**Background**

Rehabilitation clinics retrain people after stroke or spinal injury by repeating the walking movement. Two therapists moving the legs by hand tire within minutes. The clinics need a treadmill gait trainer with two driven legs and adjustable relief of body weight.

**Goals**

- Patients up to 135 kg. Hip height 850–1,000 mm above the belt, hip-to-knee length 360–460 mm, width over the hips 320–480 mm. The therapist sets these without tools.
- Hip travel from 20° back to 30° forward; knee 0–60°.
- Throughout that travel: 30 N·m continuous and 150 N·m peak at the hip, 20 and 100 N·m at the knee.
- Driven walking at 2 km/h; free walking, without the driven legs, at 8 km/h.
- The pelvis shifts 30 mm to each side in time with the steps.
- Relief adjustable up to 65 kg, steady while the trunk rises and falls by 40 mm.
- Lift the patient 600 mm out of a wheelchair, and lower them during a power failure.
- One handrail bears the patient's whole weight.

**Constraints**

- An attendant pushes in a wheelchair 650 mm wide.
- A therapist can reach either leg during walking.
- In use it fits a floor area of 4.0 × 2.2 m under a 2.7 m ceiling, and weighs at most 1,200 kg.
- 230 V single-phase socket, 16 A, about 3 kW.
- IEC 60601-1 applies. Patient, therapist and operator each need an emergency stop.
- Indoor clinic use, wiped down daily.
- 100 machines a year. A premium product: function and safety come before cost.
- The maker assembles, machines and fabricates in house. Regular suppliers offer castings, mouldings, printed parts, extrusions, textiles, electronics, coatings and standard components.

The designer's answer:

**What the patient asks of the machine**

1. **Load cases.** A hanging patient pulls with 135 × 9.81 = 1,324 N. A collapse is worse: I estimate 3.6 kN in the rope, still to be tested. One stride of 1 m at 2 km/h lasts 1.8 s. In its steepest eighth the hip turns 24° and the knee 34°, so they need 107°/s and 151°/s.

**Getting in, and keeping both legs within reach**

2. **One column, behind the right shoulder.** A portal in the rope's plane would put a post beside each leg. A single column 880 mm from the rope, turned 37°, leaves both sides open. In a fall its foot takes 3.6 kN × 0.88 m = 3.2 kN·m. Across bolt rows 172 mm apart that is about 9 kN on each rear M12 screw.

3. **A heavy floor plate.** The 15.88 mm steel plate is both chassis and ballast: 0.99 × 2.19 m of it weighs about 270 kg. A seventh foot stands under the column.

4. **The legs hang on a gate.** The front holds the mains bay, 235 mm high, so the wheelchair enters from behind. The leg frame therefore swings aside by 150° on the column, and a sprung bolt latches it. It is swung aside before the harness goes down to the chair: lowered by about 160 mm between the legs, the harness's leg loops would meet a thigh cuff.

5. **Parallel links instead of a vertical slide.** The frame must follow each step. About 60 kg hanging 0.68 m or more ahead of plain bushes 300 mm apart loads each with at least 1.3 kN; at a friction of 0.1 they drag with at least 260 N. Ball rails would need a machined face on a welded post. Two 680 mm links on bronze bushes avoid both and keep the pelvis upright. Hip height runs from about 745 to 1,360 mm above the belt.

6. **A locking gas spring carries the frame.** The load gives an estimated 382 N·m on a 125 mm lever, hence 3,050 N. On a 20 mm rod that is 97 bar. The estimated imbalance at the hips stays below 40 N. A knob frees the spring for walking.

**Moving hips and knees without widening the patient**

7. **Ball screws on levers.** At 480 mm hip width, an 87 mm motor with encoder on the hip axis would end 429 mm from the centre, even without a gearbox. The handrail, set straight, starts at 411 mm. Drives laid along the hip plate and thigh let the covers end at about 365 mm.

8. **One actuator, used five times.** A 150 W motor gives 0.187 N·m. Through a 40:18 belt and a 4 mm lead at 90 % efficiency, that is 587 N, or 3.14 kN at the 1 N·m peak. Screw and force sensor are rated at 5 kN. The shortest levers decide: 60 mm at the hip in full flexion, 39 mm at the straight knee. At rated speed the screw moves 210 mm/s, giving 135°/s at the hip's 89 mm lever and 236°/s at the knee's 51 mm. Two hips, two knees and the sway share the design; the knee takes a shorter screw.

9. **Telescopic legs.** Square aluminium tubes slide over bars with holes at 10 mm steps, locked by sprung plungers. Levers clamp the cuff arms. With the thigh at 450 mm, a hip peak of 280 N·m puts an estimated 185 N·m on an arm. Its 15.88 × 3.96 mm tube, less a 1.5 mm flat, has about 324 mm³, so about 570 MPa; with the thigh at 360 mm it is about 825 MPa. That calls for hardened 42CrMo4. Its yield of about 900 MPa leaves too little, so the driver caps the hip at 150 N·m: 825 × 150/280 = 442 MPa.

10. **Sway from one drive.** The pelvis bar rides on two carriages whose rails slant by 16.4°. Their ±26 mm becomes about ±40 mm at the pads, with 4° of turn. A trolley in the boom follows, so the rope stays upright.

**Taking weight off, and catching a fall**

11. **Springs instead of weights.** In free walking at 1.5 steps a second, 65 kg of counterweight following ±20 mm adds 115 N of swing. Two 4.6 N/mm springs on a moving pulley add 46 N, and a linear motor on the pulley corrects it. A spindle sets the preload. With the pulley at its lowest the springs still stretch 154 mm: 4.6 × 154 = 708 N, or 72 kg.

12. **Winch and fall.** The drum works at a 35 mm radius: 70 N·m gives 2.0 kN against 1.32 kN. The worm gear holds without power, and a cord releases the drum onto a centrifugal brake. Cellular buffers stop the pulley in a collapse. The 5 mm rope holds 20 kN.

**Walking surface and handrails**

13. **Belt.** The 1.5 kW motor gives 10.1 N·m, doubled by the belt: 448 N at the 45 mm roller. A 135 kg patient on waxed laminate drags with about 265 N.

14. **Handrails.** With the rail fully forward, the horn's tip is 717 mm from the arm's mouth. 1,324 N would bend a 38 × 5 mm tube of S355 with 250 MPa. That would leave 470/250 = 1.9 to breaking, where IEC 60601-1 asks 2.5; the rail is therefore a solid bar, which gives 470/176 = 2.7 and is 5 kg heavier. The arm sees about 126 MPa in S235. A key under the rail takes the horn's twist, so the clamping knob doesn't have to.

**Power and leads**

15. A 3 kVA isolating transformer feeds everything. Stops on the console, hand control and right handrail lie in series on two channels and cut the drive supply. The drivers of the leg and sway motors sit on the pelvis frame, so only one feed per leg crosses the gate. Leads run in tied looms, with free loops at moving joints.

**Making a hundred a year**

- Base, column, boom and gate: laser-cut, bent and sawn steel, welded and painted. Hinge lugs are bored in line after welding.
- Joints, sliders and actuator bodies: milled or turned aluminium, anodised. Inside corners follow cutter radii.
- Leg, pelvis and boom-head covers: vacuum-formed ABS with 3° draft and router-cut openings. Injection tools would not pay at this volume.
- Harness and straps: cut webbing and padded cloth, sewn.
- Bought: motors, screws, rails, bearings, winch, gas spring, supplies, touch screen and stop units.

**Order of assembly and service**

1. Weld and coat the frames; fit the feet.
2. Lower the endless belt, deck and rollers in as one unit and slide it 45 mm back. Fit motor and mains units.
3. Build the relief unit on the bench and slide it into the column. Bolt down the column, then the boom.
4. Fit the main board, decks, hoods and ramp.
5. Hang the gate, then the pelvis frame with its legs.
6. Fit console and handrails; close the lower column panel after the last lead. Add the harness.

For service, a knee actuator comes out on two pins, once the thigh covers and their rib are off; for a hip actuator, the hip joint is first unbolted from its plate. The handrails lift off to free the side decks.

**Check against the brief**

- Patient 135 kg: met in the hoist sums for a hanging patient, missed in a fall. The estimated 3.6 kN puts 126 N·m on the winch, whose peak is 110, 7.2 kN on the moving sheave's bearing, which is for 6.2, and 5.1 kN on those of the column's sheave and the outlet sheave, which are for 3.1. The winch and these bearings must be stronger; the fall is then to be tested.
- Hip height: met, 745–1,360 mm. Hip-to-knee: met, 350–470 mm. Hip width: met, 290–510 mm.
- Setting without tools: met. Below 380 mm hip width the cuffs are slid outward on their arms. Below 340 mm the thighs need smaller hoops, which would have to be screwed to the carriages; two therefore come with the machine on rails and bases of their own, which levers clamp to the cuff arms by hand.
- Joint travel: met; hip −25.5° to 34.5°, knee 0–70°.
- Torque at the worst angle: met at the peak; hip 190 N·m, capped at 150, knee 123 N·m. The continuous 35 and 23 N·m take the motors' full rating, and their heating under the covers is still to be worked out.
- Driven 2 km/h: met by calculation at the joints; the belt motor's heating at this low speed is to be tested. Free 8 km/h: met, about 10 km/h.
- Pelvis shift: met, about 40 mm each way. In time with the steps, 30 mm needs 105 mm/s; the trolley, the slower drive, gives 150.
- Relief 65 kg: not shown yet. The rope pulls with 72 kg at the worst pulley position, but also carries the spreader and harness. If these weigh over 7 kg, the springs must be stiffer. Steadiness: to be tested, since the correcting motor must also make up the rope that the sway draws.
- Lift: open, since head height and stretch are assumed. The winch takes in about 940 mm of rope, and the pulley's 65 mm rise under a heavy patient gives back up to 130 mm, which leaves about 810 mm. The height decides: a tall patient's head in the chair is about 0.17 + 0.50 + 0.97 = 1.64 m above the floor. With a boom 2.4 m high and a pulley that rises by 90 mm, the spreader's underside would reach only 2.02 m under a heavy patient. The boom stands 0.22 m higher, and the shorter rise saves 2 × 25 = 50 mm of rope: 2.02 + 0.22 + 0.05 − 1.64 = 0.65 m. At an assumed 30 N/mm the harness stretches by 1,324/30 = 44 mm, which leaves about 0.61 m; the stretch is still to be measured. The fall buffers yield too. With the springs fully preloaded they carry 2 × 1,324 − 2 × 4.6 × (154 + 65) = 633 N, or 317 N each, and give about 2 mm, which costs 4 mm of lift and leaves about 0.60 m, with nothing to spare. If the measured values cost more, the webbing must be stiffer or the boom higher, for which the ceiling leaves 80 mm. With slack springs it would cost about 13 mm and just miss, so the springs must be fully preloaded for the lift. In walking the pulley needs about 26 mm each way, 10 for the trunk and 16 for the trolley, and has 30 down and 35 up. Lowering without power: provided, to be tested. The leg frame must be swung aside first here too; its motors then don't hold the legs folded, so helpers must hold them up by hand past the lowered left rail, which is to be tested as well.
- Handrail: met by calculation in the rail and in the arm; the arm's slit hub is to be tested.
- Wheelchair: met in width, 754 mm between the post rings. The 7.3° ramp asks a push of about 170 N for the heaviest patient, plus the chair's share; this is to be tested. Beside its 604 mm tongue the ramp would meet the side decks with a 16 mm step. Two rubber wedges, 400 mm long and glued on against the decks' rear edges, fill it; at their 9.2° the push rises to about 210 N.
- Reach to both legs: met; at 480 mm hip width the leg covers end about 135 mm inside the base's edge, and the column begins about 0.35 m behind the hip axis.
- Space: met, about 3.4 × 1.85 m with the console swung out, about 2.1 m wide over the gate's swing, and about 2.62 m high. Mass: met, about 1,000 kg.
- Supply: met, 14 A lasting: belt motor 9, hoist 3 and logic 1 make 13 A behind the transformer. With the legs driven, 5 s peaks reach about 21 A, too short to trip a 16 A breaker.
- Three stops: missed for the patient, whose stop, on the right handrail's arm, sits about 380 mm behind the hip axis. It must move forward to the right horn. Its holder there is still to be worked out, and so is a longer lead that follows the rail's 200 mm slide without hanging in the thigh's swing; whether the patient can reach it there is to be tested. IEC 60601-1: to be tested, including finger access near the drive belt.
- Wiping down: to be tested. Cost: not costed.

Three weak spots remain. A handrail set low beside a wide pelvis puts its horn in the thigh's swing, and only the therapist prevents that; a switch on each post must keep the legs from stepping below a safe height, still to be worked out. It must leave the motors on, since they hold the legs folded while the gate swings past the lowered left rail. The gas spring is a special order whose data the supplier must confirm. The leg joints have no brakes, so they go limp after a stop; a relay must then short each motor through a resistor, so that the legs yield slowly, which is to be tested. The resistor's size and the relays' place on the leg boards are still to be worked out. Without the resistor, a hip stopped at 107°/s would brake with about 1.8 N·m at the motor, where its cap allows 0.43 N·m, since the screw's friction then brakes too.

**Open points**

- The model below doesn't have the rail switches, the motor relays and the patient's stop on the horn yet.
- Its release waits for these three, and for the changes, sums and tests left open above.

design.py (build123d, millimetres) builds the pieces and their assembly, and ends with product, the parts list, where each made piece names the folder of its shop programs. Its other words: bodies: what moves as one, the first standing still; joins: how the copies of a body hold; joints: a tree, each at 0 in the pose drawn; stops: copies that meet at the end of a range; loops: pins that close a linkage; couples: gears, screws, belts and cables; springs: their two ends; cables: drawn only; order: each copy with the way it comes from, and how far; show: about six seconds of the product at work; carries: the load of its use; yearly: how many are made in a year; spec: the ratings, loads, sizes and flows of such a product; drives: what moves each axis; tools: tool points with their payload; harnesses: wires and cables with their ends, holds and runs, cut to length; tolerances: datums, sizes and fits that matter, by piece. Part 1 of 7:

FILE: design.py
"""Treadmill gait trainer: two driven legs on a parallelogram, under a hoist that relieves the patient's weight.

x is the patient's left, y points rearward, z up; the origin lies on the floor under the rope.
"""
import functools
import math
from collections import defaultdict
from types import SimpleNamespace as Sizes

from build123d import *


def sin(degrees):
    return math.sin(math.radians(degrees))


def cos(degrees):
    return math.cos(math.radians(degrees))


def tan(degrees):
    return math.tan(math.radians(degrees))


def span(size):
    """From and to: a pair as it is, a single size centred on zero."""
    return sorted(size) if isinstance(size, tuple) else [-size / 2, size / 2]


def grid(a, b):
    """Every point of two rows of places; a single size is a centred pair."""
    return [(u, v) for u in span(a) for v in span(b)]


def ring_of(count, diameter, start=0, at=(0, 0)):
    return [(at[0] + diameter / 2 * cos(start + 360 * k / count), at[1] + diameter / 2 * sin(start + 360 * k / count)) for k in range(count)]


def moved(points, place):
    """Sketch points, with their corner radii, in another frame."""
    return [(*tuple((place * Pos(p[0], p[1])).position)[:2], *p[2:]) for p in points]


# Stock sheet and plate. The cut edges of pieces too large to tumble are broken by 0.3 with a flap wheel before coating; the break is not drawn
THIN, SHEET, STOUT, PLATE, THICK, HEAVY, SLAB = 1.9, 3.04, 4.76, 6.35, 9.53, 12.7, 15.88
LEAD_IN = 0.5  # chamfer on seats, spigots and shaft ends
TIGHT, SNUG = 0.04, 0.01  # interference of a bush or hub, and of a bearing ring
SLIP = 0.1  # play of a bonded or clamped seat
EASY = 0.4  # play of a seat on extruded or drawn stock, which may come 0.3 over size and is coated

# Standard parts
PITCH = {3: 0.5, 4: 0.7, 5: 0.8, 6: 1, 8: 1.25, 10: 1.5, 12: 1.75}  # ISO 261 coarse threads
FINE = 1  # pitch of the fine threads in the drives
CLEAR = {3: 3.4, 4: 4.5, 5: 5.5, 6: 6.6, 8: 9, 10: 11, 12: 13.5}  # ISO 273 clearance holes
CAP_HEAD = {3: (5.5, 2.5), 4: (7, 3), 5: (8.5, 4), 6: (10, 5), 8: (13, 6), 10: (16, 8), 12: (18, 10)}  # ISO 4762: head, key
BUTTON_HEAD = {3: (5.7, 1.65, 2), 4: (7.6, 2.2, 2.5), 5: (9.5, 2.75, 3), 6: (10.5, 3.3, 4)}  # ISO 7380: head, height, key
SHOULDER = {8: (6, 11, 13, 5.5, 4), 10: (8, 13, 16, 7, 5), 12: (10, 16, 18, 8, 6), 16: (12, 18, 24, 11, 8)}  # ISO 7379: thread, its length, head, height, key
BEARING = {"7003": (17, 35, 10, 22.8), "7004": (20, 42, 12, 27.5), "4201": (12, 32, 14, 18.4), "6201": (12, 32, 10, 18.4), "6205": (25, 52, 15, 33.6)}  # bore, outside, width, inner ring
PLUNGER = Sizes(thread=10, pitch=1, length=17, pin=5, hole=5.1, travel=5, flats=13, collar=6, knob=21, high=20)
BOLT = Sizes(thread=20, pitch=1.5, length=16, pin=12, hole=12.2, travel=10, flats=22, collar=8, knob=31, high=24)
THIN_NUT = {6: (10, 3.2), 8: (13, 4), 10: (16, 5), 12: (18, 6)}  # ISO 4035: flats, height
CIRCLIP = Sizes(groove=13.4, slot=1.1, thick=1, back=2.1, lug=(3.4, 3.5), gap=3.3, eye=1.7)  # DIN 471, 14 x 1
BLANK_PLUG = Sizes(hole=13, head=17, high=1.5, deep=5)
LEVER = Sizes(thread=8, stud=16, seat=13, hub=18, high=24, length=63, tip=36)
LARGE_LEVER = Sizes(thread=10, stud=40, seat=16, hub=22, high=28, length=80, tip=42)
SMALL_LEVER = Sizes(thread=6, stud=16, seat=10, hub=14, high=20, length=45, tip=30)
MINI_RAIL = Sizes(length=96, wide=12, waist=10, high=8, holes=(-25, 25), screw=3, sink=4.5, top=13, gap=3, block=(34.7, 27), pattern=(15, 20), deep=3.5, travel=25)
SWAY_RAIL = Sizes(length=124, wide=15, waist=11, high=15, holes=(-30, 30), screw=4, sink=5.3, top=28, gap=4.3, block=(61.4, 34), pattern=(26, 26), deep=5, travel=26)
BOOM_RAIL = Sizes(length=168, wide=20, waist=15, high=17.5, holes=(-70, -10, 50), screw=5, sink=8.5, top=30, gap=4.6, block=(77.5, 44), pattern=(36, 32), deep=6, travel=40)  # ISO 12090-1 size 20
PIVOT = 16  # pins of the gate, the console, the parallelogram and the sway bar
BUSH = Sizes(bore=PIVOT + 0.05, outside=22, length=50)  # sintered bronze
FLANGED_BUSH = Sizes(length=20, flange=(28, 3))  # ISO 2795, with the same bore and seat

# Materials and finishes
STEEL, STRONG_STEEL, STAINLESS, SHAFT_STEEL = "mild steel S235", "structural steel S355", "stainless steel 304", "steel C45"
ALLOY, SHEET_ALLOY, TUBE_ALLOY = "aluminium 6061-T6", "aluminium 5052-H32", "aluminium 6063-T6"
WHITE, SILVER, BLACK, ANODISED = "#f1f1ee paint", "#b4b8c2 paint", "black paint", "aluminium"
WEBBING, PADDING = "#18181c fabric", "#222228 fabric"

# Treadmill
BASE = Sizes(half=500, front=-1390, rear=800, clear=20, corner=70, top=175, bevel=(16, 18), inner=305)
SIDE_DECK_SCREWS = grid((460,), (-520, 10, 765))
DECK_CAP = Sizes(at=(445, -595), d=50, hole=40, high=7)
FLOOR_TOP = BASE.clear + SLAB
SIDE_FRAME = Sizes(web=350, edge=480, front=-700, bend=10, ribs=(-420, 80), window=(420, 55), window_d=70)  # the window opens onto the floor, where the cables lie
FEET = [*grid(860, (-1290, -200, 560)), (-690, 520)]
FOOT = Sizes(d=60, thread=12, stud=25, flats=19)
ROLLER = Sizes(d=90, wall=5, length=650, z=120, y=(-800, 650), plug=25, flange=5, seat=65, nose=33, bore=44)
AXLE = Sizes(d=25, length=770, bolts=750, take_up=10, drop_in=45)
WALKING_BELT = Sizes(wide=620, thick=3)
DECK = Sizes(wide=690, y=(-735, 590), thick=25, top=163.5, facing=(640, 1), damper=10, post=30, screws=grid(660, (-680, -75, 530)))
BELT_DRIVE = Sizes(pitch=5, teeth=(72, 36), wide=20, pulley=26, back=2, x=345)
BELT_MOTOR = Sizes(at=(315, -1000.4), high=90, d=174, wide=166, length=283, shaft=(24, 50), key=(8, 15.3), foot_hole=10, take_up=10, feet=grid((-181, -56), 140), foot=11, box=98, box_x=-168, reach=134)  # IEC 90L B3
MOTOR_JACK = Sizes(x=-70, y=(89, 109), z=7, size=(60, 20))
HOOD = Sizes(top=235, seam=-1121, corner=(85, 40), brow=(-785, -745), horn=(-690, -632), skirt=178, ledge=(30, (-1315, -720), 8),
             front_screws=grid(964, (-1295, -1145)), rear_screws=grid(964, (-1095, -745)))
RAMP = Sizes(start=(705, 172), slope=7.3, length=1285, wide=900, tongue=(604, 105), lip=32, mat=3, margin=14, ribs=(-445, -150, 150, 445), rib_y=(812, 1930), screws=grid(500, (45,)), bar=(40, 20),
             wedge=(400, 2))  # its length, and its height at the toe
HOOD_BEAM = Sizes(section=(40, 40, 3, 6), length=928, y=(HOOD.seam, -885))  # bears a person who steps on the hoods
RAIL_POST = Sizes(x=430, y=680, d=89, wall=4, top=675)

# Mains units in the drive bay: place, size and fixing screws
TRANSFORMER = Sizes(at=(310, -1255), d=220, high=105)
INVERTER = Sizes(at=(-90, -1010), size=(110, 170, 135), screws=grid((0,), 190))
SUPPLY = Sizes(at=(-285, -1270), size=(230, 125, 64), screws=grid(250, (0,)))
LOGIC_SUPPLY = Sizes(at=(10, -1305), size=(41, 110, 80), screws=grid((0,), 130))
SAFETY = Sizes(at=(-60, -1300), size=(70, 90, 95), screws=grid((0,), 110))
COMPUTER = Sizes(at=(-290, -1010), size=(130, 190, 60), screws=grid((0,), 210))
SHUNT = Sizes(at=(-345, -1360), size=(94, 41, 35), screws=grid(112, (0,)))
LIMITER = Sizes(at=(190, -1362), size=(90, 35, 55), screws=grid(110, (0,)))
BREAKER = Sizes(at=(150, -1165), size=(90, 36, 70), screws=grid(110, (0,)), toggle=(10, 30, 10))
INLET = Sizes(at=(90, 100), y=BASE.front + SHEET, cutout=(62, 48), deep=60, screws=grid(76, (0,)))
BAY_UNITS = {"Inverter": INVERTER, "Power supply": SUPPLY, "Logic supply": LOGIC_SUPPLY, "Safety contactor": SAFETY, "Shunt regulator": SHUNT, "Control computer": COMPUTER,
             "Inrush limiter": LIMITER, "Circuit breaker": BREAKER}
EARTH_STUDS = [(90, -1290), (-135, -1330), (-110, -1195), (55, -1275)]
EARTH_WASHER = Sizes(bore=5.3, d=10, thick=0.6, lug=1)  # DIN 6798 A, under the ring lug

# Column: its own frame has x toward the rope
COLUMN = Sizes(turn=37, reach=880, deep=280, wide=300, back=120, edge=19, door=180, top=2320, collar=50, seam=1005, panel=260,
               bolts=grid((100,), 224) + grid((-72,), 160), window=((-48, 80), 130, 20))

PANEL_SCREWS = Sizes(lower=grid(216, (215, 970)), upper=grid(216, (1040, 1660, 2280)))
SIDE_FITTINGS = Sizes(slot_x=-2, slot=9, slots=((1140, 1480), (1567, 1726)), knob=(20, 1130), key=(34, 746), tick=20)
PANEL_UNIT = Sizes(d=22, pitch=1, deep=35, nut=(27, 5))  # IEC 60947-5-1, 22 mm
GLAND = Sizes(thread=20, pitch=1.5, deep=9, flats=24, high=18, bores=(11, 9, 11, 11, 7), front=grid((34,), (400, 840)), rear=[*grid((-4, 34), (330,)), (90, 700)])

# Weight relief
RELIEF = Sizes(x=10, rods=grid((-50, 70), (0,)), rod=16, springs=grid((10,), 110), plate=(160, 150, 20), shelves=(900, 1830), pulley_z=1600, travel=(-30, 35), spring_z=1074, preload=90,
               cheek=(86, 16, 68), cheek_screws=grid((-4, 24), 34), sheave_z=1660, collar=(30, 12), pocket=(6.2, 9), buffer=8, fall_buffer=40, bush_sunk=0.5, shim=2, stop=(20, 1.9), wire_hole=(70, -122))
EYE_NUT = Sizes(ring=34, wire=8)
RELIEF_SPRING = Sizes(wire=7, d=60, coils=36, hook=42, free=343)  # 4.6 N/mm: the two give up to 85 kg of relief
RELIEF_SPRING.seat = EYE_NUT.ring + (EYE_NUT.wire - RELIEF_SPRING.wire) / 2
RELIEF_SPRING.length = RELIEF.pulley_z - RELIEF.spring_z - RELIEF.plate[2] - 2 * RELIEF_SPRING.seat
PRELOAD = Sizes(body=(56, 130), screw=16, length=360, nut=(32, 20), nose=(26, 1.5, 15), hole=34, screws=grid((0,), 45))
TRAVERSE = Sizes(body=(36, 112), screw=10, length=138, nut=(21, 15), nose=(18, 1, 12), hole=22, screws=grid((0,), 29))
TRIM = Sizes(at=(-35, -58), stator=(48, 130), flange=6, slider=(20, 390), screws=grid((-20,), 40))
WINCH = Sizes(x=75, high=55, box=((25, 125), (35, 113), 125), motor=(70, 110, 95), shaft=18, key=(6, 11.8), screws=grid((40, 110), (48, 100)), drum=(65, 90), drum_y=(-38, 32), cheek=5)
RELEASE = Sizes(x=105, pivot=(60, 137), tip=-54, bar=(8, 10), pin=6, swing=15, cord=4, shelf_y=-85, eyelet=(12, 18), wall=(85, 1790), toggle=(16, 45), toggle_z=1450)  # emergency lowering, on the rear side
SHEAVE = Sizes(pitch=60, d=68, groove=3, flare=15, lip=(28, 1.2), shim=(18, 2), pin=12)
ROPE = 5  # braided HMPE, 20 kN; knotted through the drum's cheek behind four dead turns, and wedged in the cone of the spreader's terminal

# Boom; the head and what it holds are in the machine's frame
BOOM = Sizes(under=2500, top=2615, throat=100, throat_end=260, bar=20, bars=(62, 540), lid_screws=200, panel=[(265, -132), (590, -132), (800, 132), (265, 132)],
             panel_screws=[(290, -105), (570, -105), (730, 105), (290, 105)])
HEAD = Sizes(x=(-320, 112), front=-85, bend=19, slot=((-112, 52), 18), rope_z=2560, rail=(-28, 53), guides=[(-82, 30), (-82, -39)], spindle=(-53, 2525), drive_x=-200,
             bracket_screws=grid((-183,), (-68, -38)))
TROLLEY = Sizes(x=(-125, 14), y=(-70, 78), notch=-68, lug=17, pin_lug=23, sink=6)
ROPE_KEEPER = Sizes(d=4, length=24, gap=1, deep=11)  # gap: to the sheave's rim
ROPE_KEEPER.reach = (SHEAVE.d + ROPE_KEEPER.d) / 2 + ROPE_KEEPER.gap
SHEAVE_FORK = Sizes(plate=HEAVY, foot=(-95, 110), crown=50, head=(15, 30), thread=9)  # carries the column's sheave on the load pin
HEAD_COVER = Sizes(x=(-125, 133), y=(-106, 72), corner=42, edge=30, z=(2482.5, 2575), slot=(120, 36), spacer=15, screws=grid((-80, 85), (-55, 22)))

# Spreader and harness
SPREADER = Sizes(section=(45, 50, 3, 6), length=480, z=2155, hangers=400, slot=(42, 18), pin=(12, 63))
SPREADER.pin_z = SPREADER.z - SPREADER.section[1] / 2 + SPREADER.section[2] + SPREADER.pin[0] / 2
TERMINAL = Sizes(d=18, length=56, flange=(30, 4), buffer=(44, 6))
HARNESS = Sizes(web=2, ply=5, belts=(1322, 1390, 1458), belt=45, buckle=70, strap=38, lap=60, hook_y=58, hook_z=1990, hook=(53, 95, 6), wire=8, bridge=(30, 65))
VEST = Sizes(half=(167, 115), slant=30, breast=65, bends=(80, 35), pad=2 * HARNESS.ply, gap=76, z=(1296, 1504), hip=1256, armpit=18)  # the straps are sewn to its four slanting panels
SHOULDER_STRAP = Sizes(at=(14, 1500), lean=10, foot=1310, adjuster=1595, fold=1700, bend=12, tail=(80, 20))  # at: along the panel, and height; tail: length, and the angle at which it stands off
LEG_LOOP = Sizes(at=(-6, 1250), lean=21, wide=50, top=106, fold=60, bend=65, tail=(70, 4), pad=90, pad_top=12)  # at: its buckle
STRAP_BUCKLE = Sizes(bar=6, thick=8, rim=6, slot=5, adjuster=22, release=52, blade=(26, 3, 16))  # adjuster, release: from bar to bar

# Gate, rear post and parallelogram
GATE = Sizes(lug_turn=105, stile=(80, 80, 5, 10), z=(610, 1150), arm=(50, 100, 5, 10), slant=31, lug=(50, 48, 25), latch=(0, 58), heel=74, back=58, swing=150)  # hinge and latch
GATE_ENDS = (GATE.z[0] - SLAB, GATE.z[1] + SLAB)
LATCH_Z = GATE_ENDS[1] + BOLT.length + 1
HINGE_OFFSET = 65  # from the column's round back to the pins of the gate and the console
GATE.pivot = ring_of(1, 2 * (COLUMN.back + HINGE_OFFSET), GATE.lug_turn, (COLUMN.back - COLUMN.deep / 2, COLUMN.wide / 2 - COLUMN.back))[0]
REAR_POST = Sizes(half=65, y=(930, 1170), back=58, z=(520, 1385), gap=50.4, cheek_end=1110, access=28, screws=(560, 820, 1150, 1250))
LINK = Sizes(length=680, y=1072, z=(907, 1327), angle=13, range=(-13, 43), tube=(40, 60, 4, 8), overhang=26, crank=(540, 105), plug=120)
GAS_SPRING = Sizes(base=(1042, 544), pin=(115, -50), eye=28, wide=14, hole=14, tube=(40, 210), rod=20, end=40, head=12, release_z=660)
CLEVIS = Sizes(lug=7.94, gap=15, head=(18, 3), grip=31.3, length=35)  # the fork at each eye of the gas spring, and its pin

# Handrails
HANDRAIL = Sizes(tube=(60, 7.85), low=560, arm_z=1070, arm=(45, 70, 3, 6), arm_y=(-430, -42), head=50, plug=35, piston=40, d=38, bend=80,
                 path=[(0, -190, 0), (0, -850, 0), (-165, -1050, 235)], knob_y=-310, stud=20, reach=(-100, 100), ring=(106, 14), screw_z=-18, lever_z=8, lock_z=32, steps=range(-30, 331, 30))
# The stem is 60.3 x 8 tube ground to size, and the post is honed cylinder tube
HANDRAIL.turns = {1: 0, -1: 70}  # one rail serves both sides: its key is welded on with the horn leaning inward
ARM_HUB = Sizes(d=76, ears=(36, 58), slit=7, lever_y=45, stop_hole=13.5, stop_z=-15, blend=8.5)  # the slit clamp by which the arm swings on its stem
RAIL_KEY = Sizes(size=15, y=(-426, HANDRAIL.path[0][1]), boss=(HANDRAIL.arm_y[0], -280), groove=(10.5, 4), bead=4)  # bead: room for the key's welds
RAIL_STOP = Sizes(y=-320, size=(60, 40), high=24, screws=grid(46, (0,)), button=30)  # the patient's emergency stop, inside the right arm

# Console; its frame stands on the pivot, with the operator toward -y
CONSOLE = Sizes(lug_turn=-122, turn=-48, post=45, post_z=(570, 1130), arm=(70, 40, 3, 6), arm_y=(-260, 34), heel=70, tray_x=111, tray=400, tray_y=(-433, -168), tray_z=(820, 908), range=(-40, 20))
CONSOLE.pivot = ring_of(1, 2 * (COLUMN.back + HINGE_OFFSET), CONSOLE.lug_turn, (COLUMN.back - COLUMN.deep / 2, COLUMN.back - COLUMN.wide / 2))[0]
BRAKE_AT = Pos(*CONSOLE.pivot, CONSOLE.post_z[0] + 16) * Rot(0, 0, CONSOLE.lug_turn - 90)  # the lever that holds the console
SCREEN = Sizes(size=(430, 300), thick=22, hump=(220, 170, 47), bezel=21, room=1.5, at=(-305, 1020), tilt=33, vesa=grid(100, 100), stand=130, screws=grid(90, (-182,)))  # VESA 100
STOP_BOX = Sizes(x=115, size=(68, 45), z=(872, 1005), screws=grid(40, (888,)), button=40, button_z=936)
HAND_CONTROL = Sizes(y=-298, z=(730, 915), wide=70, head=50, thick=28, magnet=(25, 5), magnet_z=875, button=20, keys=grid(26, (-95, -63, -31)))

# Ball screw drive of hips, knees and pelvis; z runs from the cylinder's pivot along the screw
EYE = Sizes(r=11, wide=12, shank=16, reach=22, thread=8, deep=12, stud=8, pin=8, pin_length=20, slot=12.4)
NEEDLES = Sizes(bore=8.02, outside=12, seat=11.98, wide=10)  # HK 0810, in an R6 bore as light alloy wants
SENSOR = Sizes(d=26, z=(27, 41))  # its longer stud takes the eye and a lock nut
CYLINDER = Sizes(tube=24, bore=14, floor=50, cup=50, cup_z=93, room=31, room_z=98, seat_z=106, end=126, circle=42.5)
NUT_SLEEVE = Sizes(bore=13, start=99, thread_end=105, seat=22, head=28, head_z=148, end=161, thread=20, deep=10)
BALL_SCREW = Sizes(d=12, lead=4, length=135, knee_length=107, nut=24, nut_length=28, nose=7, ring=(12.7, 2))
LEG_MOTOR = Sizes(d=40, length=71, winding=30, encoder=(34, 16), pilot=(15, 2), shaft=6, shaft_length=21, circle=28, offset=46.8, take_up=0.5, plate=8, sink=3.2)
LEG_BELT = Sizes(pitch=3, teeth=(40, 18), wide=9, pulley=13, back=1.2)
# At 90 % efficiency the screw gives 590 N, 3140 N at the motor's peak of 1 N m, and 228 mm/s unloaded
BUFFER = Sizes(bore=11.6, d=22, long=9)
LOCK_NUT = Sizes(d=28, wide=6, relief=2)
BELT_GUARD = Sizes(high=18, room=15, wall=2.5, rib=(17, (24, 31)), screws=grid(10, (27.5,)))
CUP_SCREWS = ring_of(4, CYLINDER.circle, 45)
MOTOR_SCREWS = ring_of(3, LEG_MOTOR.circle, 270)  # a key reaches all three past the belt

# Legs: sketches are (y, z) about the hip or the knee, with the leg hanging straight
HIP_AT, LEG_X = (0, -20, 1220), 280
POSE = {"left": Sizes(side=1, hip=25, knee=15), "right": Sizes(side=-1, hip=-8, knee=22)}  # degrees of flexion
HIP = Sizes(range=(-25.5, 34.5), lever=89, lean=22, anchor=(285, 15), rating={"rated": 50, "peak": 150, "speed": 147})  # the driver caps a peak of 280
KNEE = Sizes(range=(0, 70), lever=51, lean=-55, anchor=(-60, 250), rating={"rated": 30, "peak": 160, "speed": 256})
HIP_PIN, KNEE_PIN = [(j.lever * sin(j.lean), j.lever * cos(j.lean)) for j in (HIP, KNEE)]
THIGH = Sizes(length=450, range=(350, 470), tube=(48, 258), lock=240, cuff=160, pads=(100, 195))
SHANK = Sizes(tube=(-225, -55), spigot=38, lock=-207, bar=(-310, -135), travel=40, lifter=-85, cuff=-140, ankle=-295)
LEG_TUBE = (31.75, 31.75, 3.175, 3.5)  # 1 1/4 x 1/8 inch
BAR = Sizes(size=25, hub=19, step=10, groove=5.4, groove_deep=3.5, neck=45)
JOINT_BEARING = "7004"  # back to back, 60 between their pressure centres: the cuff's offset gives 4.7 kN at the uncapped peak torque, and they bear 6 kN
FORK = Sizes(seat=BEARING[JOINT_BEARING][1] - SNUG, r=26, wide=54, gap=26, shoulder=36, crotch=40, top=78, bridge=((40, 100), (-22, 2)), bolts=grid((56, 73, 90), (-10,)), corner=6.5)
JOINT_SHAFT = Sizes(d=BEARING[JOINT_BEARING][0], head=26, head_length=2, thread=6, nut=32, socket=6, deep=10)
POT = Sizes(d=28, flange=46, high=13, tab=4, shaft=(-7, 10), screws=grid(12, (28,)))
COLLAR = Sizes(size=43, high=36, boss=30, r=4, nose=-46, rib=grid((0,), (-28, -39)), lip=3, mouth=28.5)  # the tube's end stops on a lip, whose mouth passes the bar
CUFF_BLOCK = Sizes(high=30, rod_x=26, side=39, boss=47)
HIP_PLATE = Sizes(thick=HEAVY, x=-(FORK.wide + HEAVY) / 2, tail=(355, (-15, 85)), bolts=grid((335,), (0, 35, 70)), windows=[((115, 245), (-50, 10)), ((105, 245), (35, 85))], window_r=15)
HIP_LINER = Sizes(y=(101, 255), z=(-56, 95), r=30, thick=1)  # shuts the windows toward the patient
ANCHOR = Sizes(outline=[(270, -21, 4), (283, -21, 4), (298, 8, 10), (298, 53, 4), (270, 53, 4)], window=(-7, 38), waist=(0, 34), bolts=[(277, -14), (277, 46), (291, 46)])

# Covers: outlines run anticlockwise
COVER = Sizes(wall=2.5, draft=3, edge=16, seam=0.2, screw_x=8, stray=0.32)  # stray: how much thicker a formed wall may come out
THIGH_COVER = Sizes(deep=43, outline=[(-137, 290, 45), (-137, 85, 300), (-88, -56, 45), (52, -56, 52), (52, 35, 50), (34, 65, 40), (34, 228, 40), (-12, 290, 40)],
                    knee_disc=(92, 7), blister=((-92, 190), (-88, 125), 24, 5), cable=-92, vents=(-44, -54, -64), upper_screw=225, lower_screw=85, rib_top=262, rib_wide=30,
                    steps=[((-4, 70), (68, 130)), ((-8, 70), (190, 250))], step=7, plug=(-62, 165), knee_hole=8,
                    notches=[((-20, 70), (-70, 6), 18), ((-18, 50), (217, 300), 24), ((-52, 50), (274, 300), 39)])
HIP_COVER = Sizes(deep=80, outline=[(-72, -68, 66), (45, -68, 60), (87, -50, 50), (135, -80, 60), (265, -80, 70), (310, 10, 70), (304, 118, 40), (20, 118, 150), (-72, 88, 60)],
                  hip_disc=(118, 6), screws=((60, 118), (240, 118), (190, -80)), notches=[((-90, 52), (-85, 30), 54), ((280, 325), (-24, 92), 26), ((228, 270), (-90, -45), 30)])

# Cuffs and foot lifters
CUFF = Sizes(x=-165, thigh=(84, 80), calf=(66, 64), ankle=(54, 64), shell=STOUT, pad=6, strap=2, flat=36, wing=16, base=(35, 26), rod_y=15, levers=60)  # thigh, calf, ankle: radius, height
# The three sizes of hoop fit every carriage. Under 380 of pelvis width the cuffs are slid outward on their arms, and under 340 the thighs take the middle size: two more of these, on rails and bases of their own, come with the machine and aren't drawn
CUFF_LOOP = Sizes(wire=5, bars=(-6, -22), corner=4, tail=60, tab=10, tape=2)  # tail: degrees round the front corner
LOOP_KEEPER = Sizes(y=(-12, 1, 16), high=56, hump=7.2, foot=3.5, groove=(5.6, 5.2), screws=grid((9,), 36))
STRAP_PLATE = Sizes(size=(16, 56), screws=grid((0,), 36))
CUFF_ARM = Sizes(d=15.88, bore=16, wall=3.96, bend=32, long=145, across=235, flat=1.5)  # 5/8 x 0.156 inch tube; 143 N m at the hip's capped peak torque with the thigh at 360, 99 with it at 450
ARM_COLLAR = (28, 12)  # DIN 705 A
LIFTER = Sizes(x=-135, y=-115, apart=100, strap=20, seam=30, drop=145, lap=(50, 80), coil=(14, 60), ring=(32, 20, 6), wire=4)
SHOE_WRAP = Sizes(sole=160, wide=90, ear=36, side=100, pad=4, corner=20, instep=(78, 70, 36), heel=(185, 120, 38))  # instep: depth, width, bend; heel: length, depth, width

# Pelvis frame, about the middle between the hips
PELVIS = Sizes(half=245, back=(365, 365 + THICK), z=(-75, 225), front=316, strip=320, end=15, notch=(357, (-20, 90)), rods=grid((335,), (-45, 200)), spindle=(335, 160), strip_screws=(335,),
               end_screws=(-62, 125, 180), window=((65, 210), (15, 80)), width=410, range=(290, 510))
PELVIS_COVER = Sizes(half=270, z=(-106, 256), rim=374, corner=42, edge=18, screws=grid(2 * PELVIS.half - PELVIS.end, (-62, 125, 180)), hips=(176, (-25, 95)), neck=(170, 26))
HOLDER = Sizes(back=462, margin=34, screws=(-60, 40, 130, 210))
SLIDER = Sizes(x=(130, 180), y=(318, 352), z=(-63, 218))
WIDTH_SCREW = Sizes(d=12, start=72, journal=10, collar=(20, 5), end=280, nut=(22, 24))
HANDWHEEL = Sizes(d=100, rim=14, hub=26, long=40, grip=(16, 50))
SWAY = Sizes(plate=(175, (212, 305), 70), level=90, pivot=(105, 257), slant=16.4, shoe=(44, 36, 19), sink=11.3, bar=SLAB, drive_z=51,
             base=(-146, 225), tip=(110, 189), band_screws=44)
SWAY.z, SWAY.bolts = (SWAY.level - SLAB / 2, SWAY.level + SLAB / 2), grid(104, (SWAY.level,))
DRIVE_POST = Sizes(size=((-20, 23), 22), cheek=7, throat=14, bolts=grid(26, (0,)))
SWAY_SENSOR = Sizes(size=(76, 14, 14), y=26, screws=grid(62, (0,)))
PELVIS_WING = Sizes(half=195, thick=7.94, root=27, back=156, front=-10, corner=40, z=(165, 225), drop=41, slope=(55, 100), levers=(42, 97), pad=(25, (-10, 85), 70))
PELVIS_WING.travel = [v / 2 + PELVIS_WING.pad[0] - PELVIS_WING.half for v in PELVIS.range]
PELVIS_BAND = Sizes(half=197, y=PELVIS_WING.back + PELVIS_WING.thick, z=(140, PELVIS_WING.z[1]))
PELVIS_BELT = Sizes(front=-116, corner=90, z=154, socket=(10, (-10, 20), 54), tab=(3, 36), screws=grid((28,), 30), tongue=(5, 25, 40), bar=12, clear=130)
BACK_PAD = Sizes(size=(240, 200), y=(150, 200), z=390, post=(335, 290), rod=200)

# Boards and their housings
MAIN_BOARD = Sizes(size=(170, 280), holes=[*grid(158, (-134, 0, 134)), (-3, -120)], z=480, plate_x=-95, plate=420)
LEG_BOARD = Sizes(size=(150, 110), holes=grid(140, 100), row=-44.5, sockets={"feed": 0, "hip": -50, "knee": -24, "sway": 34})
MICRO_FIT = Sizes(pitch=3, peg=3, peg_in=2.15, peg_ahead=5.82)  # Molex 43045, right angle
DRIVER_BOX = Sizes(at=(132, 160), size=(180, 122), deep=42, wall=3, room=(156, 116), screws=grid(168, (0,)), port=(132, (8, 24)))
BOARD, SPACER = 1.6, 8

# Sockets of the two boards, J1 onward, each with its nets from pin 1
def axis_nets(axis, *more):
    return [f"{axis}_M1", f"{axis}_M2", "+5V", "GND", f"{axis}_A", f"{axis}_B", *more]


def feed_nets(rail):
    return [*[rail] * 3, "LOGIC", "RUN", *["GND"] * 3, *CAN]  # three cores each way bear the 15 A fuse


def stop_nets(start, end):
    """Both channels of a stretch of the stop circuit; the three buttons lie in series."""
    return [f"{net}{channel}" for channel in (1, 2) for net in (start, end)]


CAN = ["CANH", "CANL"]
SOCKETS = {
    "Main board": {"supply A": ["GND", "+48V"], "computer": ["LOGIC", "GND", *CAN], "inverter": ["SAFE", "RUN", "GND", "GND", *CAN], "screen": ["LOGIC", "GND", *CAN],
                   "stop": stop_nets("TEST", "HAND"), "hand control": ["+5V", "GND", *CAN, *stop_nets("HAND", "RAIL")],
                   "switches": ["+24V", "KEY", "KEY", "RESET", "+24V", "LOWER"], "load pin": ["+5V", "GND", "LOAD"],
                   "winch": axis_nets("WINCH", "LOGIC", "BRAKE1", "+24V", "LIMIT"), "preload": axis_nets("PRELOAD"), "trim": axis_nets("TRIM", "TRIM_M3", "GND"),
                   "traverse": axis_nets("TRAVERSE", "LOGIC", "BRAKE2"), "left": feed_nets("LEFT"), "right": feed_nets("RIGHT"),
                   "logic": ["GND", "STANDBY"], "safety": ["KEY", "GND", *stop_nets("TEST", "STOP"), "RESET", "+24V", "SAFE", "RUN"], "supply B": ["GND", "+48V"],
                   "rail stop": stop_nets("RAIL", "STOP")},
    "Leg board": {"feed": feed_nets("DRIVE"), **{axis.lower(): axis_nets(axis, "+5V", "GND", f"{axis}_FORCE", "+5V", "GND", f"{axis}_ANGLE") for axis in ("HIP", "KNEE", "SWAY")}}}
AMPS = {"+48V": 15.5, "LEFT": 2.1, "RIGHT": 3.1, "STANDBY": 2.5, "LOGIC": 1, "BRAKE": 0.3, "WINCH_M": 5, "PRELOAD_M": 1.5, "TRIM_M": 3, "TRAVERSE_M": 5, "HIP_M": 3.1, "KNEE_M": 3.1, "SWAY_M": 3.1}
TIE_MOUNT = Sizes(size=19, base=1.5, bridge=8, high=4.5, slot=(4, 1.5))
GROMMET = Sizes(d=12, bore=6.5, below=5, high=32, slot=8)


# ---------------------------------------------------------------- Sketches and features
X, Y, Z = Vector(1, 0, 0), Vector(0, 1, 0), Vector(0, 0, 1)
CUT, KEEP = Mode.SUBTRACT, Mode.INTERSECT
HERE, CENTRE, SIDES = Location(), [(0, 0)], (1, -1)


def spot(axis, level, point):
    """The place of a sketch point: sketches across X are (y, z), across Y (x, z), across Z (x, y)."""
    a, b = point[:2]
    return Vector(level, a, b) if axis.X else Vector(a, level, b) if axis.Y else Vector(a, b, level)


def toward(point, way, x=None):
    """A frame at point whose z runs along way."""
    return Location(Plane(origin=point, x_dir=x, z_dir=way))


def path(points, radii, closed=False):
    """Straights through the points, with a tangent arc at each corner that has a radius."""
    points, corners, edges = [Vector(*p) for p in points], [], []
    for k, (p, r) in enumerate(zip(points, radii)):
        if r and (closed or 0 < k < len(points) - 1):
            back, on = (points[k - 1] - p).normalized(), (points[(k + 1) % len(points)] - p).normalized()
            half = back.get_angle(on) / 2
            corners.append([p + back * (r / tan(half)), p + (back + on).normalized() * (r / sin(half) - r), p + on * (r / tan(half))])
        else:
            corners.append([p])
    for corner, following in zip(corners, corners[1:] + corners[:closed]):
        if len(corner) > 1:
            edges.append(Edge.make_three_point_arc(*corner))
        if (corner[-1] - following[0]).length > 1e-5:
            edges.append(Edge.make_line(corner[-1], following[0]))
    return Wire(edges)


def outline(*corners):
    """A sketch through corners (a, b) or (a, b, radius)."""
    return Face(path([c[:2] for c in corners], [c[2] if len(c) > 2 else 0 for c in corners], closed=True))


def rect(a, b, r=0):
    (a0, a1), (b0, b1) = span(a), span(b)
    return outline((a0, b0, r), (a1, b0, r), (a1, b1, r), (a0, b1, r))


def disc(d, at=(0, 0)):
    return Face(Wire.make_circle(d / 2, Plane(origin=(*at[:2], 0))))


def hexagon(flats):
    return outline(*ring_of(6, flats / cos(30)))


def hull(a, ra, b, rb):
    """Two circles and the tangents between them."""
    a, b = Vector(*a), Vector(*b)
    way = (b - a).normalized()
    turn = math.degrees(math.acos((ra - rb) / (b - a).length))
    left, right = way.rotate(Axis.Z, turn), way.rotate(Axis.Z, -turn)
    return Face(Wire([Edge.make_three_point_arc(a + left * ra, a - way * ra, a + right * ra), Edge.make_line(a + right * ra, b + right * rb),
                      Edge.make_three_point_arc(b + right * rb, b + way * rb, b + left * rb), Edge.make_line(b + left * rb, a + left * ra)]))


def inset(corners, by, closed=True):
    """The same corners moved to the left of their run, the arcs staying concentric."""
    points, out = [Vector(*c[:2]) for c in corners], []
    for k, (p, corner) in enumerate(zip(points, corners)):
        before, after = (p - points[k - 1]).normalized(), (points[(k + 1) % len(points)] - p).normalized()
        if not closed:
            before, after = (after if k == 0 else before), (before if k == len(points) - 1 else after)
        q = p + Z.cross(before + after) * (by / (1 + before.dot(after)))
        radius = corner[2] - math.copysign(1, before.cross(after).Z) * by if len(corner) > 2 and corner[2] else 0
        out.append((q.X, q.Y, max(radius, 0)))
    return out


def strip(corners, thickness):
    """The section of bent sheet: one face runs through the corners, the material lies to its left."""
    return outline(*corners, *inset(corners, thickness, closed=False)[::-1])


def sewn_eye(bar, thick, lap, at, hand=1):
    """Corners of a strap's middle line, which comes up y, goes round a bar at the frame's origin and lies back on itself for the length of the lap."""
    r, seam = (bar + thick) / 2, 1.4 * thick
    return moved([(hand * x, y, corner) for x, y, corner in ((-r, r, r), (r, r, r), (r, -2 * r, 3 * thick), (seam - r, -4 * r - 4, 3 * thick), (seam - r, -4 * r - 4 - lap, 0))], at)


def webbing(corners, thick):
    """The section of a strap along its middle line."""
    return strip(inset(corners, -thick / 2, closed=False), thick)


def loose_end(bar, thick, tail, at, hand=1):
    """As sewn_eye, but the end stands off from the strap, to be pulled by hand."""
    r, (long, angle) = (bar + thick) / 2, tail
    return moved([(hand * x, y, corner) for x, y, corner in ((-r, r, r), (r, r, r), (r, -4 * r, 3 * thick), (r + long * sin(angle), -4 * r - long * cos(angle), 0))], at)


def fold_to(at, way, radius, count=8):
    """The slanting bend that turns a straight strap from the z of a frame, whose y is square to the strap's face, into another way."""
    plane = Plane(at)
    run, face, way = plane.z_dir, plane.y_dir, way.normalized()
    hollow = face * math.copysign(1, face.dot(way))
    crease = hollow.cross(way - run).normalized()
    angle, skew = (run - crease * run.dot(crease)).get_angle(way - crease * way.dot(crease)), run.get_angle(crease)
    axis, creep = Axis(plane.origin + hollow * radius, crease), crease * (radius * math.radians(angle) / tan(skew))
    turns = [Pos(axis.position + creep * (k / count)) * Location((0, 0, 0), tuple(crease), angle * k / count) * Pos(-axis.position) for k in range(-1, count + 2)]
    start = toward(plane.origin, crease.cross(-hollow), face)
    return Sizes(axis=axis, angle=angle, skew=skew, sections=[turn * start for turn in turns], start=at, end=turns[-2] * at)


def folded(fold, wide, layer, before, after, corner=0):
    """A strap through such a bend, with a straight before and after it; layer: its two faces, from the line that the fold follows."""
    reach = wide / sin(fold.skew)
    roll = Solid.revolve(fold.sections[1] * rect(layer, 6 * reach), fold.angle, fold.axis)
    band = Solid.make_loft([(at * rect((layer[0] - 1, layer[1] + 1), reach)).outer_wire() for at in fold.sections])
    straights = [Solid.extrude(at * (Plane.XZ.offset(-layer[0]) * rect(wide, along, r)), Plane(at).y_dir * (layer[1] - layer[0])).split(Plane(cut), keep)
                 for at, along, r, cut, keep in ((fold.start, (-before, reach), corner, fold.sections[1], Keep.BOTTOM), (fold.end, (-reach, after), 0, fold.sections[-2], Keep.TOP))]
    add([straights[0], *(roll & band).solids(), straights[1]])


def eye_ring(wide, long, corner, wire, at=HERE):
    """A closed ring of wire in the xz plane of a frame, standing on its origin."""
    line = at * path([(-wide / 2, 0, 0), (wide / 2, 0, 0), (wide / 2, 0, long), (-wide / 2, 0, long)], [corner] * 4, closed=True)
    sweep(toward(line @ 0, line % 0) * disc(wire), line)


def box_section(wide, high, wall, r):
    return Face(rect(wide, high, r).outer_wire(), [rect(wide - 2 * wall, high - 2 * wall, r - wall).outer_wire()])


def tube_section(d, wall):
    return Face(disc(d).outer_wire(), [disc(d - 2 * wall).outer_wire()])


def pad(sketch, axis, along, mode=Mode.ADD):
    """Extrudes one sketch, or several, along an axis between two levels."""
    low, high = span(along)
    plane = Plane.YZ.offset(low) if axis.X else Plane.XZ.offset(-high) if axis.Y else Plane.XY.offset(low)
    extrude([plane * face for face in (sketch if isinstance(sketch, list) else [sketch])], high - low, dir=plane.z_dir, mode=mode)


def block(x, y, z, mode=Mode.ADD):
    pad(rect(x, y), Z, z, mode)


def holes(d, axis, along, points=CENTRE):
    pad([disc(d, p) for p in points], axis, along, CUT)


def turned(*profile, at=HERE, mode=Mode.ADD):
    """Revolves corners (diameter, z) or (diameter, z, radius) about the z of a frame."""
    section = Plane.XZ * outline(*[(c[0] / 2, *c[1:]) for c in profile])
    revolve(at * section, Axis.Z.located(at), mode=mode)


def seat(d, depth, at):
    """A bore with a lead-in, sunk under a frame whose z points out of the piece."""
    turned((0, 0), (d + 2 * LEAD_IN, 0), (d, -LEAD_IN), (d, -depth), (0, -depth), at=at, mode=CUT)


def keyway(key, along, mode=CUT, at=HERE, axis=Z):
    """The groove of a parallel key (width, reach from the axis) along the sketch's x; added, the key itself."""
    wide, reach = key if mode == CUT else (key[0] - 2 * SNUG, key[1] - 3 * SLIP)
    pad(at * rect((0, reach), wide), axis, along, mode)


def sleeve(bore, outside, along):
    pad(tube_section(outside, (outside - bore) / 2), Z, along)


def bent(section, points, radius):
    """Sweeps a section along straights and bends."""
    line = path(points, [radius] * len(points))
    sweep(toward(points[0], Vector(*points[1]) - Vector(*points[0])) * section, line)


# ---------------------------------------------------------------- The list of pieces
PIECES = {}


def title(function):
    return function.__name__[len("make_"):].replace("_", " ").capitalize()


def made(material, finish, **more):
    def enter(function):
        PIECES[title(function)] = {"folder": function.__name__[len("make_"):], "material": material, "finish": finish, **more}
        return function
    return enter


def bought(name, material, finish, grams, **more):
    def enter(function):
        PIECES[title(function)] = {"bought": name, "material": material, "finish": finish, "grams": grams, **more}
        return function
    return enter


def threads(male, d, axis, levels, points=CENTRE, pitch=None):
    return [{"male": male, "d": d, "pitch": pitch or PITCH[d], "from": list(spot(axis, levels[0], p)), "to": list(spot(axis, levels[1], p))} for p in points]


stud, tapped = functools.partial(threads, True), functools.partial(threads, False)


# ---------------------------------------------------------------- Standard parts
def cap(d, length):
    PIECES[name := f"Cap screw M{d}x{length}"] = {"bought": f"ISO4762 M{d}x{length}", "finish": "stainless steel"}
    return name


def make_cap_screw(d, length):
    head, key = CAP_HEAD[d]
    with BuildPart() as screw:
        turned((0, -length), (d - PITCH[d], -length), (d, PITCH[d] / 2 - length), (d, 0), (head, 0), (head, d), (0, d))
        pad(hexagon(key), Z, (d / 2, d), CUT)
    return screw.part


def button(d, length):
    PIECES[name := f"Button screw M{d}x{length}"] = {"bought": f"ISO7380 M{d}x{length}", "finish": "stainless steel"}
    return name


def make_button_screw(d, length):
    head, high, key = BUTTON_HEAD[d]
    with BuildPart() as screw:
        turned((0, -length), (d, -length), (d, 0), (head, 0), (0.9 * head, 0.45 * high), (0.45 * head, high), (0, high))
        pad(hexagon(key), Z, (0.4 * high, high), CUT)
    return screw.part


def grub(d, length):
    PIECES[name := f"Set screw M{d}x{length}"] = {"bought": f"ISO4026 M{d}x{length}"}
    return name


def make_set_screw(d, length):
    with BuildPart() as screw:
        turned((0, -length), (d - 2 * PITCH[d], -length), (d, PITCH[d] - length), (d, 0), (0, 0))
        pad(hexagon(d / 2), Z, (-d / 3, 0), CUT)
    return screw.part


def shoulder(d, length):
    thread, reach = SHOULDER[d][:2]
    PIECES[name := f"Shoulder screw {d}x{length}"] = {"bought": f"shoulder screw {d} x {length}, M{thread}, ISO 7379, 12.9", "material": "alloy steel 12.9",
                                                      "finish": "blackened steel", "threads": stud(thread, Z, (0, -reach))}
    return name


def make_shoulder_screw(d, length, under=0.03):
    thread, reach, head, high, key = SHOULDER[d]
    ground, length = d - under, length + 0.2  # h8, and the standard's end play
    with BuildPart() as screw:
        turned((0, -reach), (thread, -reach), (thread, 0), (ground - LEAD_IN, 0), (ground, LEAD_IN), (ground, length), (head, length), (head, length + high), (0, length + high))
        pad(hexagon(key), Z, (length + high / 2, length + high), CUT)
    return screw.part


def thin_nut(d):
    PIECES[name := f"Thin nut M{d}"] = {"bought": f"ISO4035 M{d}", "finish": "stainless steel"}
    return name


def make_thin_nut(d):
    flats, high = THIN_NUT[d]
    with BuildPart() as nut:
        pad(hexagon(flats), Z, (0, high))
        holes(d, Z, (0, high))
    return nut.part


def bearing(size):
    """The names of a bearing's outer and inner ring."""
    kind = {"4": "double row", "7": "angular contact"}.get(size[0])
    entry = {"bought": f"{kind} ball bearing {size} 2RS", "material": "bearing steel", "finish": "steel"} if kind else {"bought": f"BEARING {size}"}
    names = f"Outer ring {size}", f"Inner ring {size}"
    PIECES.update(dict.fromkeys(names, entry))
    return names


def make_outer_ring(size):
    _, outside, wide, split = BEARING[str(size)]
    with BuildPart() as ring:
        sleeve(split + 0.4, outside, (0, wide))
    return ring.part


def make_inner_ring(size):
    bore, _, wide, split = BEARING[str(size)]
    with BuildPart() as ring:
        sleeve(bore, split, (0, wide))
    return ring.part


@bought("sintered bronze bush 16 x 22 x 50", "sintered bronze", "bronze", 60)
def make_bronze_bush():
    with BuildPart() as bush:
        sleeve(BUSH.bore, BUSH.outside + TIGHT, BUSH.length)
        chamfer(bush.edges().filter_by(GeomType.CIRCLE), LEAD_IN)
    return bush.part


@bought("flanged sintered bronze bush 16 x 22 x 20, flange 28 x 3", "sintered bronze", "bronze", 29)
def make_flanged_bush():
    """The sway bar rests on the flange, clear of its shoe."""
    flange, thick = FLANGED_BUSH.flange
    with BuildPart() as bush:
        sleeve(BUSH.bore, BUSH.outside + TIGHT, (0, FLANGED_BUSH.length - thick))
        sleeve(BUSH.bore, flange, (-thick, 0))
        low, *_, high = bush.edges().filter_by(GeomType.CIRCLE).group_by(Axis.Z)
        chamfer(low + high, LEAD_IN)
    return bush.part


def blank_plug():
    p = BLANK_PLUG
    ribs = p.hole + 2 * TIGHT  # as they lie in the hole
    with BuildPart() as plug:
        turned((0, 0), (p.hole - 3, 0), (p.hole - 3, -p.deep), (p.hole - 1, -p.deep), (ribs, 1 - p.deep), (ribs, 0), (p.head, 0), (p.head, p.high, 1), (0, p.high))
    return plug.part


@bought("ribbed blanking plug 13, head 17, white", "LDPE", "#f4f4f0 plastic", 0.5)
def make_white_plug():
    return blank_plug()


@bought("ribbed blanking plug 13, head 17, black", "LDPE", "black plastic", 0.5)
def make_black_plug():
    return blank_plug()


def plunger_body(p):
    with BuildPart() as body:
        pad(disc(p.thread), Z, (-p.length, 0))
        pad(hexagon(p.flats), Z, (0, p.collar))
        holes(p.pin + 0.06, Z, (-p.length, p.collar))
    return body.part


def plunger_pin(p):
    tip, top = -p.length - p.travel, p.collar + p.high
    with BuildPart() as pin:
        turned((0, tip), (p.pin - 2 * LEAD_IN, tip), (p.pin, tip + LEAD_IN), (p.pin, p.collar), (p.flats, p.collar), (p.flats, top - 13), (p.knob, top - 8), (p.knob, top, 4), (0, top))
    return pin.part


INDEX_PLUNGER, INDEX_BOLT = (f"sprung index plunger M{p.thread}x{p.pitch}, hardened pin {p.pin}, travel {p.travel}, no rest position" for p in (PLUNGER, BOLT))


@bought(INDEX_PLUNGER, "zinc steel", "zinc steel", 10, threads=stud(PLUNGER.thread, Z, (-1, -PLUNGER.length), pitch=PLUNGER.pitch))
def make_plunger_body():
    return plunger_body(PLUNGER)


@bought(INDEX_PLUNGER, "steel pin, blackened, with a pa6 knob", "black", 10)
def make_plunger_pin():
    return plunger_pin(PLUNGER)


@bought(INDEX_BOLT, "zinc steel", "zinc steel", 44, threads=stud(BOLT.thread, Z, (-1, -BOLT.length), pitch=BOLT.pitch))
def make_large_plunger_body():
    return plunger_body(BOLT)


@bought(INDEX_BOLT, "steel pin, blackened, with a pa6 knob", "black", 50)
def make_large_plunger_pin():
    return plunger_pin(BOLT)


def clamping_lever(v):
    with BuildPart() as lever:
        turned((0, -v.stud), (v.thread, -v.stud), (v.thread, 0), (v.seat, 0), (v.hub, 4), (v.hub, v.high, 3), (0, v.high))
        pad(hull((4, v.high - 6), 5, (v.length - 3, v.tip - 3), 3), Y, v.hub / 2)
    return lever.part


@bought("adjustable clamping lever with stud M8 x 16, 63 mm", "zinc die casting", "black powder coat", 70, threads=stud(LEVER.thread, Z, (0, -LEVER.stud)))
def make_clamping_lever():
    return clamping_lever(LEVER)


@bought("adjustable clamping lever with stud M6 x 16, 45 mm", "zinc die casting", "black powder coat", 36, threads=stud(SMALL_LEVER.thread, Z, (0, -SMALL_LEVER.stud)))
def make_small_clamping_lever():
    return clamping_lever(SMALL_LEVER)


@bought("adjustable clamping lever with stud M10 x 40, 80 mm", "zinc die casting", "black powder coat", 135, threads=stud(LARGE_LEVER.thread, Z, (0, -LARGE_LEVER.stud)))
def make_large_clamping_lever():
    return clamping_lever(LARGE_LEVER)


def rail_section(s, play=0):
    edge, waist = s.wide / 2 + play, s.waist / 2 + play
    half = [(edge, 0), (edge, 0.4 * s.high + play), (waist, 0.5 * s.high + play), (waist, 0.7 * s.high - play), (edge, 0.8 * s.high - play), (edge, s.high + play)]
    return outline(*half, *[(-a, b) for a, b in half[::-1]])


def profile_rail(s):
    """A ball rail along x, with a stop on each end."""
    with BuildPart() as rail:
        pad(rail_section(s), X, s.length)
        pad([rect((side * (s.block[0] / 2 + s.travel), side * s.length / 2), s.waist) for side in SIDES], Z, (s.high, s.high + s.gap))
        holes(CLEAR[s.screw], Z, (0, s.high), grid(s.holes, (0,)))
        holes(CAP_HEAD[s.screw][0] + LEAD_IN, Z, (s.high - s.sink, s.high), grid(s.holes, (0,)))
    return rail.part

def rail_carriage(s):
    with BuildPart() as carriage:
        block(*s.block, (s.gap, s.top))
        pad(rail_section(s, 0.03), X, s.length, CUT)
        holes(s.screw, Z, (s.top - s.deep, s.top), grid(*s.pattern))
    return carriage.part


def carriage_threads(s):
    return tapped(s.screw, Z, (s.top, s.top - s.deep), grid(*s.pattern))


def tip_diameter(teeth, pitch):
    """Over the teeth of an HTD pulley."""
    return teeth * pitch / math.pi - {3: 0.76, 5: 1.14}[pitch]


def toothed_pulley(teeth, pitch, bore, wide, key=None):
    tip = tip_diameter(teeth, pitch)
    with BuildPart() as pulley:
        sleeve(bore, tip, wide)
        pad([Rot(0, 0, 360 * k / teeth) * rect((tip / 2 - 0.4 * pitch, tip), pitch / 2) for k in range(teeth)], Z, wide, CUT)
        for side in SIDES:
            sleeve(bore, tip + 1.5 * pitch, (side * (wide / 2 - 1), side * wide / 2))
        if key:
            keyway(key, wide)
    return pulley.part


def belt_loop(first, second, centres, thick, wide):
    """A belt round two wheels of these diameters, the second along y."""
    with BuildPart() as belt:
        pad(hull((0, 0), first / 2 + thick, (0, centres), second / 2 + thick), Z, wide)
        pad(hull((0, 0), first / 2, (0, centres), second / 2), Z, wide, CUT)
    return belt.part


# ---------------------------------------------------------------- Treadmill
COLUMN_AT = Rot(0, 0, -COLUMN.turn) * Pos(-COLUMN.reach, 0)
RAMP_AT = Pos(0, *RAMP.start) * Rot(-RAMP.slope, 0, 0)


def column_x(x, y):
    """How far along the column's own x its side line y crosses the machine's x."""
    return (x - y * sin(COLUMN.turn)) / cos(COLUMN.turn) + COLUMN.reach


def round_back(rear_end, front_end):
    """The column's back and its two sides, anticlockwise."""
    x, y = COLUMN.deep / 2, COLUMN.wide / 2
    return [(rear_end, y), (-x, y, COLUMN.back), (-x, -y, COLUMN.back), (front_end, -y)]


def plinth_outline(x):
    return round_back(column_x(x, COLUMN.wide / 2), column_x(x, -COLUMN.wide / 2))


def bay_outline(rear):
    return [(-BASE.half, rear), (-BASE.half, BASE.front, BASE.corner), (BASE.half, BASE.front, BASE.corner), (BASE.half, rear)]


@made(STEEL, WHITE)
def make_floor_plate():
    corner, *rest = inset(bay_outline(BASE.rear), SHEET, closed=False)
    with BuildPart() as plate:
        pad(outline(corner, *moved(plinth_outline(SHEET - BASE.half), COLUMN_AT), *rest), Z, (0, SLAB))
        holes(FOOT.thread, Z, (0, SLAB), FEET)
        holes(8, Z, (0, SLAB), moved(BELT_MOTOR.feet, Pos(BELT_MOTOR.at)) + [TRANSFORMER.at])
        holes(5, Z, (0, SLAB), [p for unit in BAY_UNITS.values() for p in moved(unit.screws, Pos(unit.at))] + EARTH_STUDS)
    return plate.part


@made(STEEL, WHITE)
def make_left_side_frame():
    f, top, rear = SIDE_FRAME, BASE.top - SHEET, ROLLER.y[1]
    with BuildPart() as frame:
        pad(strip([(f.edge, top), (f.web, top, f.bend + PLATE), (f.web, FLOOR_TOP)], PLATE), Y, (f.front, BASE.rear - PLATE))
        holes(RAIL_POST.d + 2 * SLIP, Z, (top - PLATE, top), [(RAIL_POST.x, RAIL_POST.y)])
        holes(5, Z, (top - PLATE, top), SIDE_DECK_SCREWS)
        r = AXLE.d / 2 + SLIP
        mouth, end, low, high = rear - AXLE.drop_in, rear + AXLE.take_up + r, ROLLER.z - r, ROLLER.z + r
        pad(outline((mouth - r, top), (mouth - r, low, r), (end, low, r), (end, high, r), (mouth + r, high), (mouth + r, top)), X, (f.web, AXLE.length / 2 + SHEET), CUT)
    return frame.part


@made(STEEL, WHITE)
def make_right_side_frame():
    return mirror(make_left_side_frame(), Plane.YZ)


@made(STEEL, WHITE)
def make_frame_rib():
    f, top = SIDE_FRAME, BASE.top - SHEET - PLATE
    web = f.web + PLATE
    with BuildPart() as rib:
        pad(outline((web, FLOOR_TOP), (f.edge, FLOOR_TOP), (f.edge, top), (web + 2 * f.bend, top), (web, top - 2 * f.bend)), Y, PLATE)
        holes(f.window_d, Y, PLATE, [f.window])
    return rib.part


@made(STEEL, WHITE)
def make_end_rib():
    edge, top = BASE.half - SHEET - LEAD_IN, BASE.top - SHEET
    with BuildPart() as rib:
        pad(outline((BASE.inner, FLOOR_TOP), (edge, FLOOR_TOP), (edge, top - BASE.bevel[1]), (edge - BASE.bevel[0], top), (BASE.inner, top)), Y, PLATE)
        holes(CLEAR[10], Y, PLATE, [(AXLE.bolts / 2, ROLLER.z)])
    return rib.part


@made(STEEL, WHITE)
def make_axle_bracket():
    with BuildPart() as bracket:
        pad(outline((-14, FLOOR_TOP), (30, FLOOR_TOP), (16, ROLLER.z + 20, 8), (-14, ROLLER.z + 20, 8)), Y, (0, SLAB))
        holes(CLEAR[10], Y, (0, SLAB), [(0, ROLLER.z)])
    return bracket.part


DECK_SEAT = DECK.top - DECK.thick - DECK.damper


@made(STEEL, WHITE)
def make_deck_post():
    with BuildPart() as post:
        block(DECK.post, DECK.post, (FLOOR_TOP, DECK_SEAT))
        holes(6, Z, (DECK_SEAT - 18, DECK_SEAT))
    return post.part


@bought("rubber damping washer 30 x 9 x 10", "rubber NR", "black rubber", 7)
def make_deck_damper():
    with BuildPart() as damper:
        sleeve(CLEAR[8], DECK.post, (0, DECK.damper))
    return damper.part


@made("plywood", "#3a2a20 paint")
def make_running_deck():
    with BuildPart() as deck:
        pad(rect(DECK.wide, DECK.y, 10), Z, (0, DECK.thick))
        holes(CLEAR[6], Z, (0, DECK.thick), DECK.screws)
    return deck.part


@made("phenolic laminate", "#3a2a20 plastic")
def make_deck_facing():
    """Waxed; with a friction of 0.2 a patient of 135 kg drags with 270 N, and the drive pulls with 440 N."""
    wide, thick = DECK.facing
    with BuildPart() as facing:
        pad(rect(wide, DECK.y, 10), Z, (0, thick))
    return facing.part


@made(STEEL, WHITE)
def make_jack_lug():
    """Its screw pushes the motor along its slots until the drive belt is taut."""
    j = MOTOR_JACK
    with BuildPart() as lug:
        block(j.size[0], j.y, (0, j.size[1]))
        holes(8, Y, j.y, [(0, j.z)])
    return lug.part


@made(STEEL, WHITE)
def make_plinth_wall():
    with BuildPart() as wall:
        pad(strip(plinth_outline(-SIDE_FRAME.edge - PLATE), PLATE), Z, (FLOOR_TOP, BASE.top - SLAB))
    return wall.part
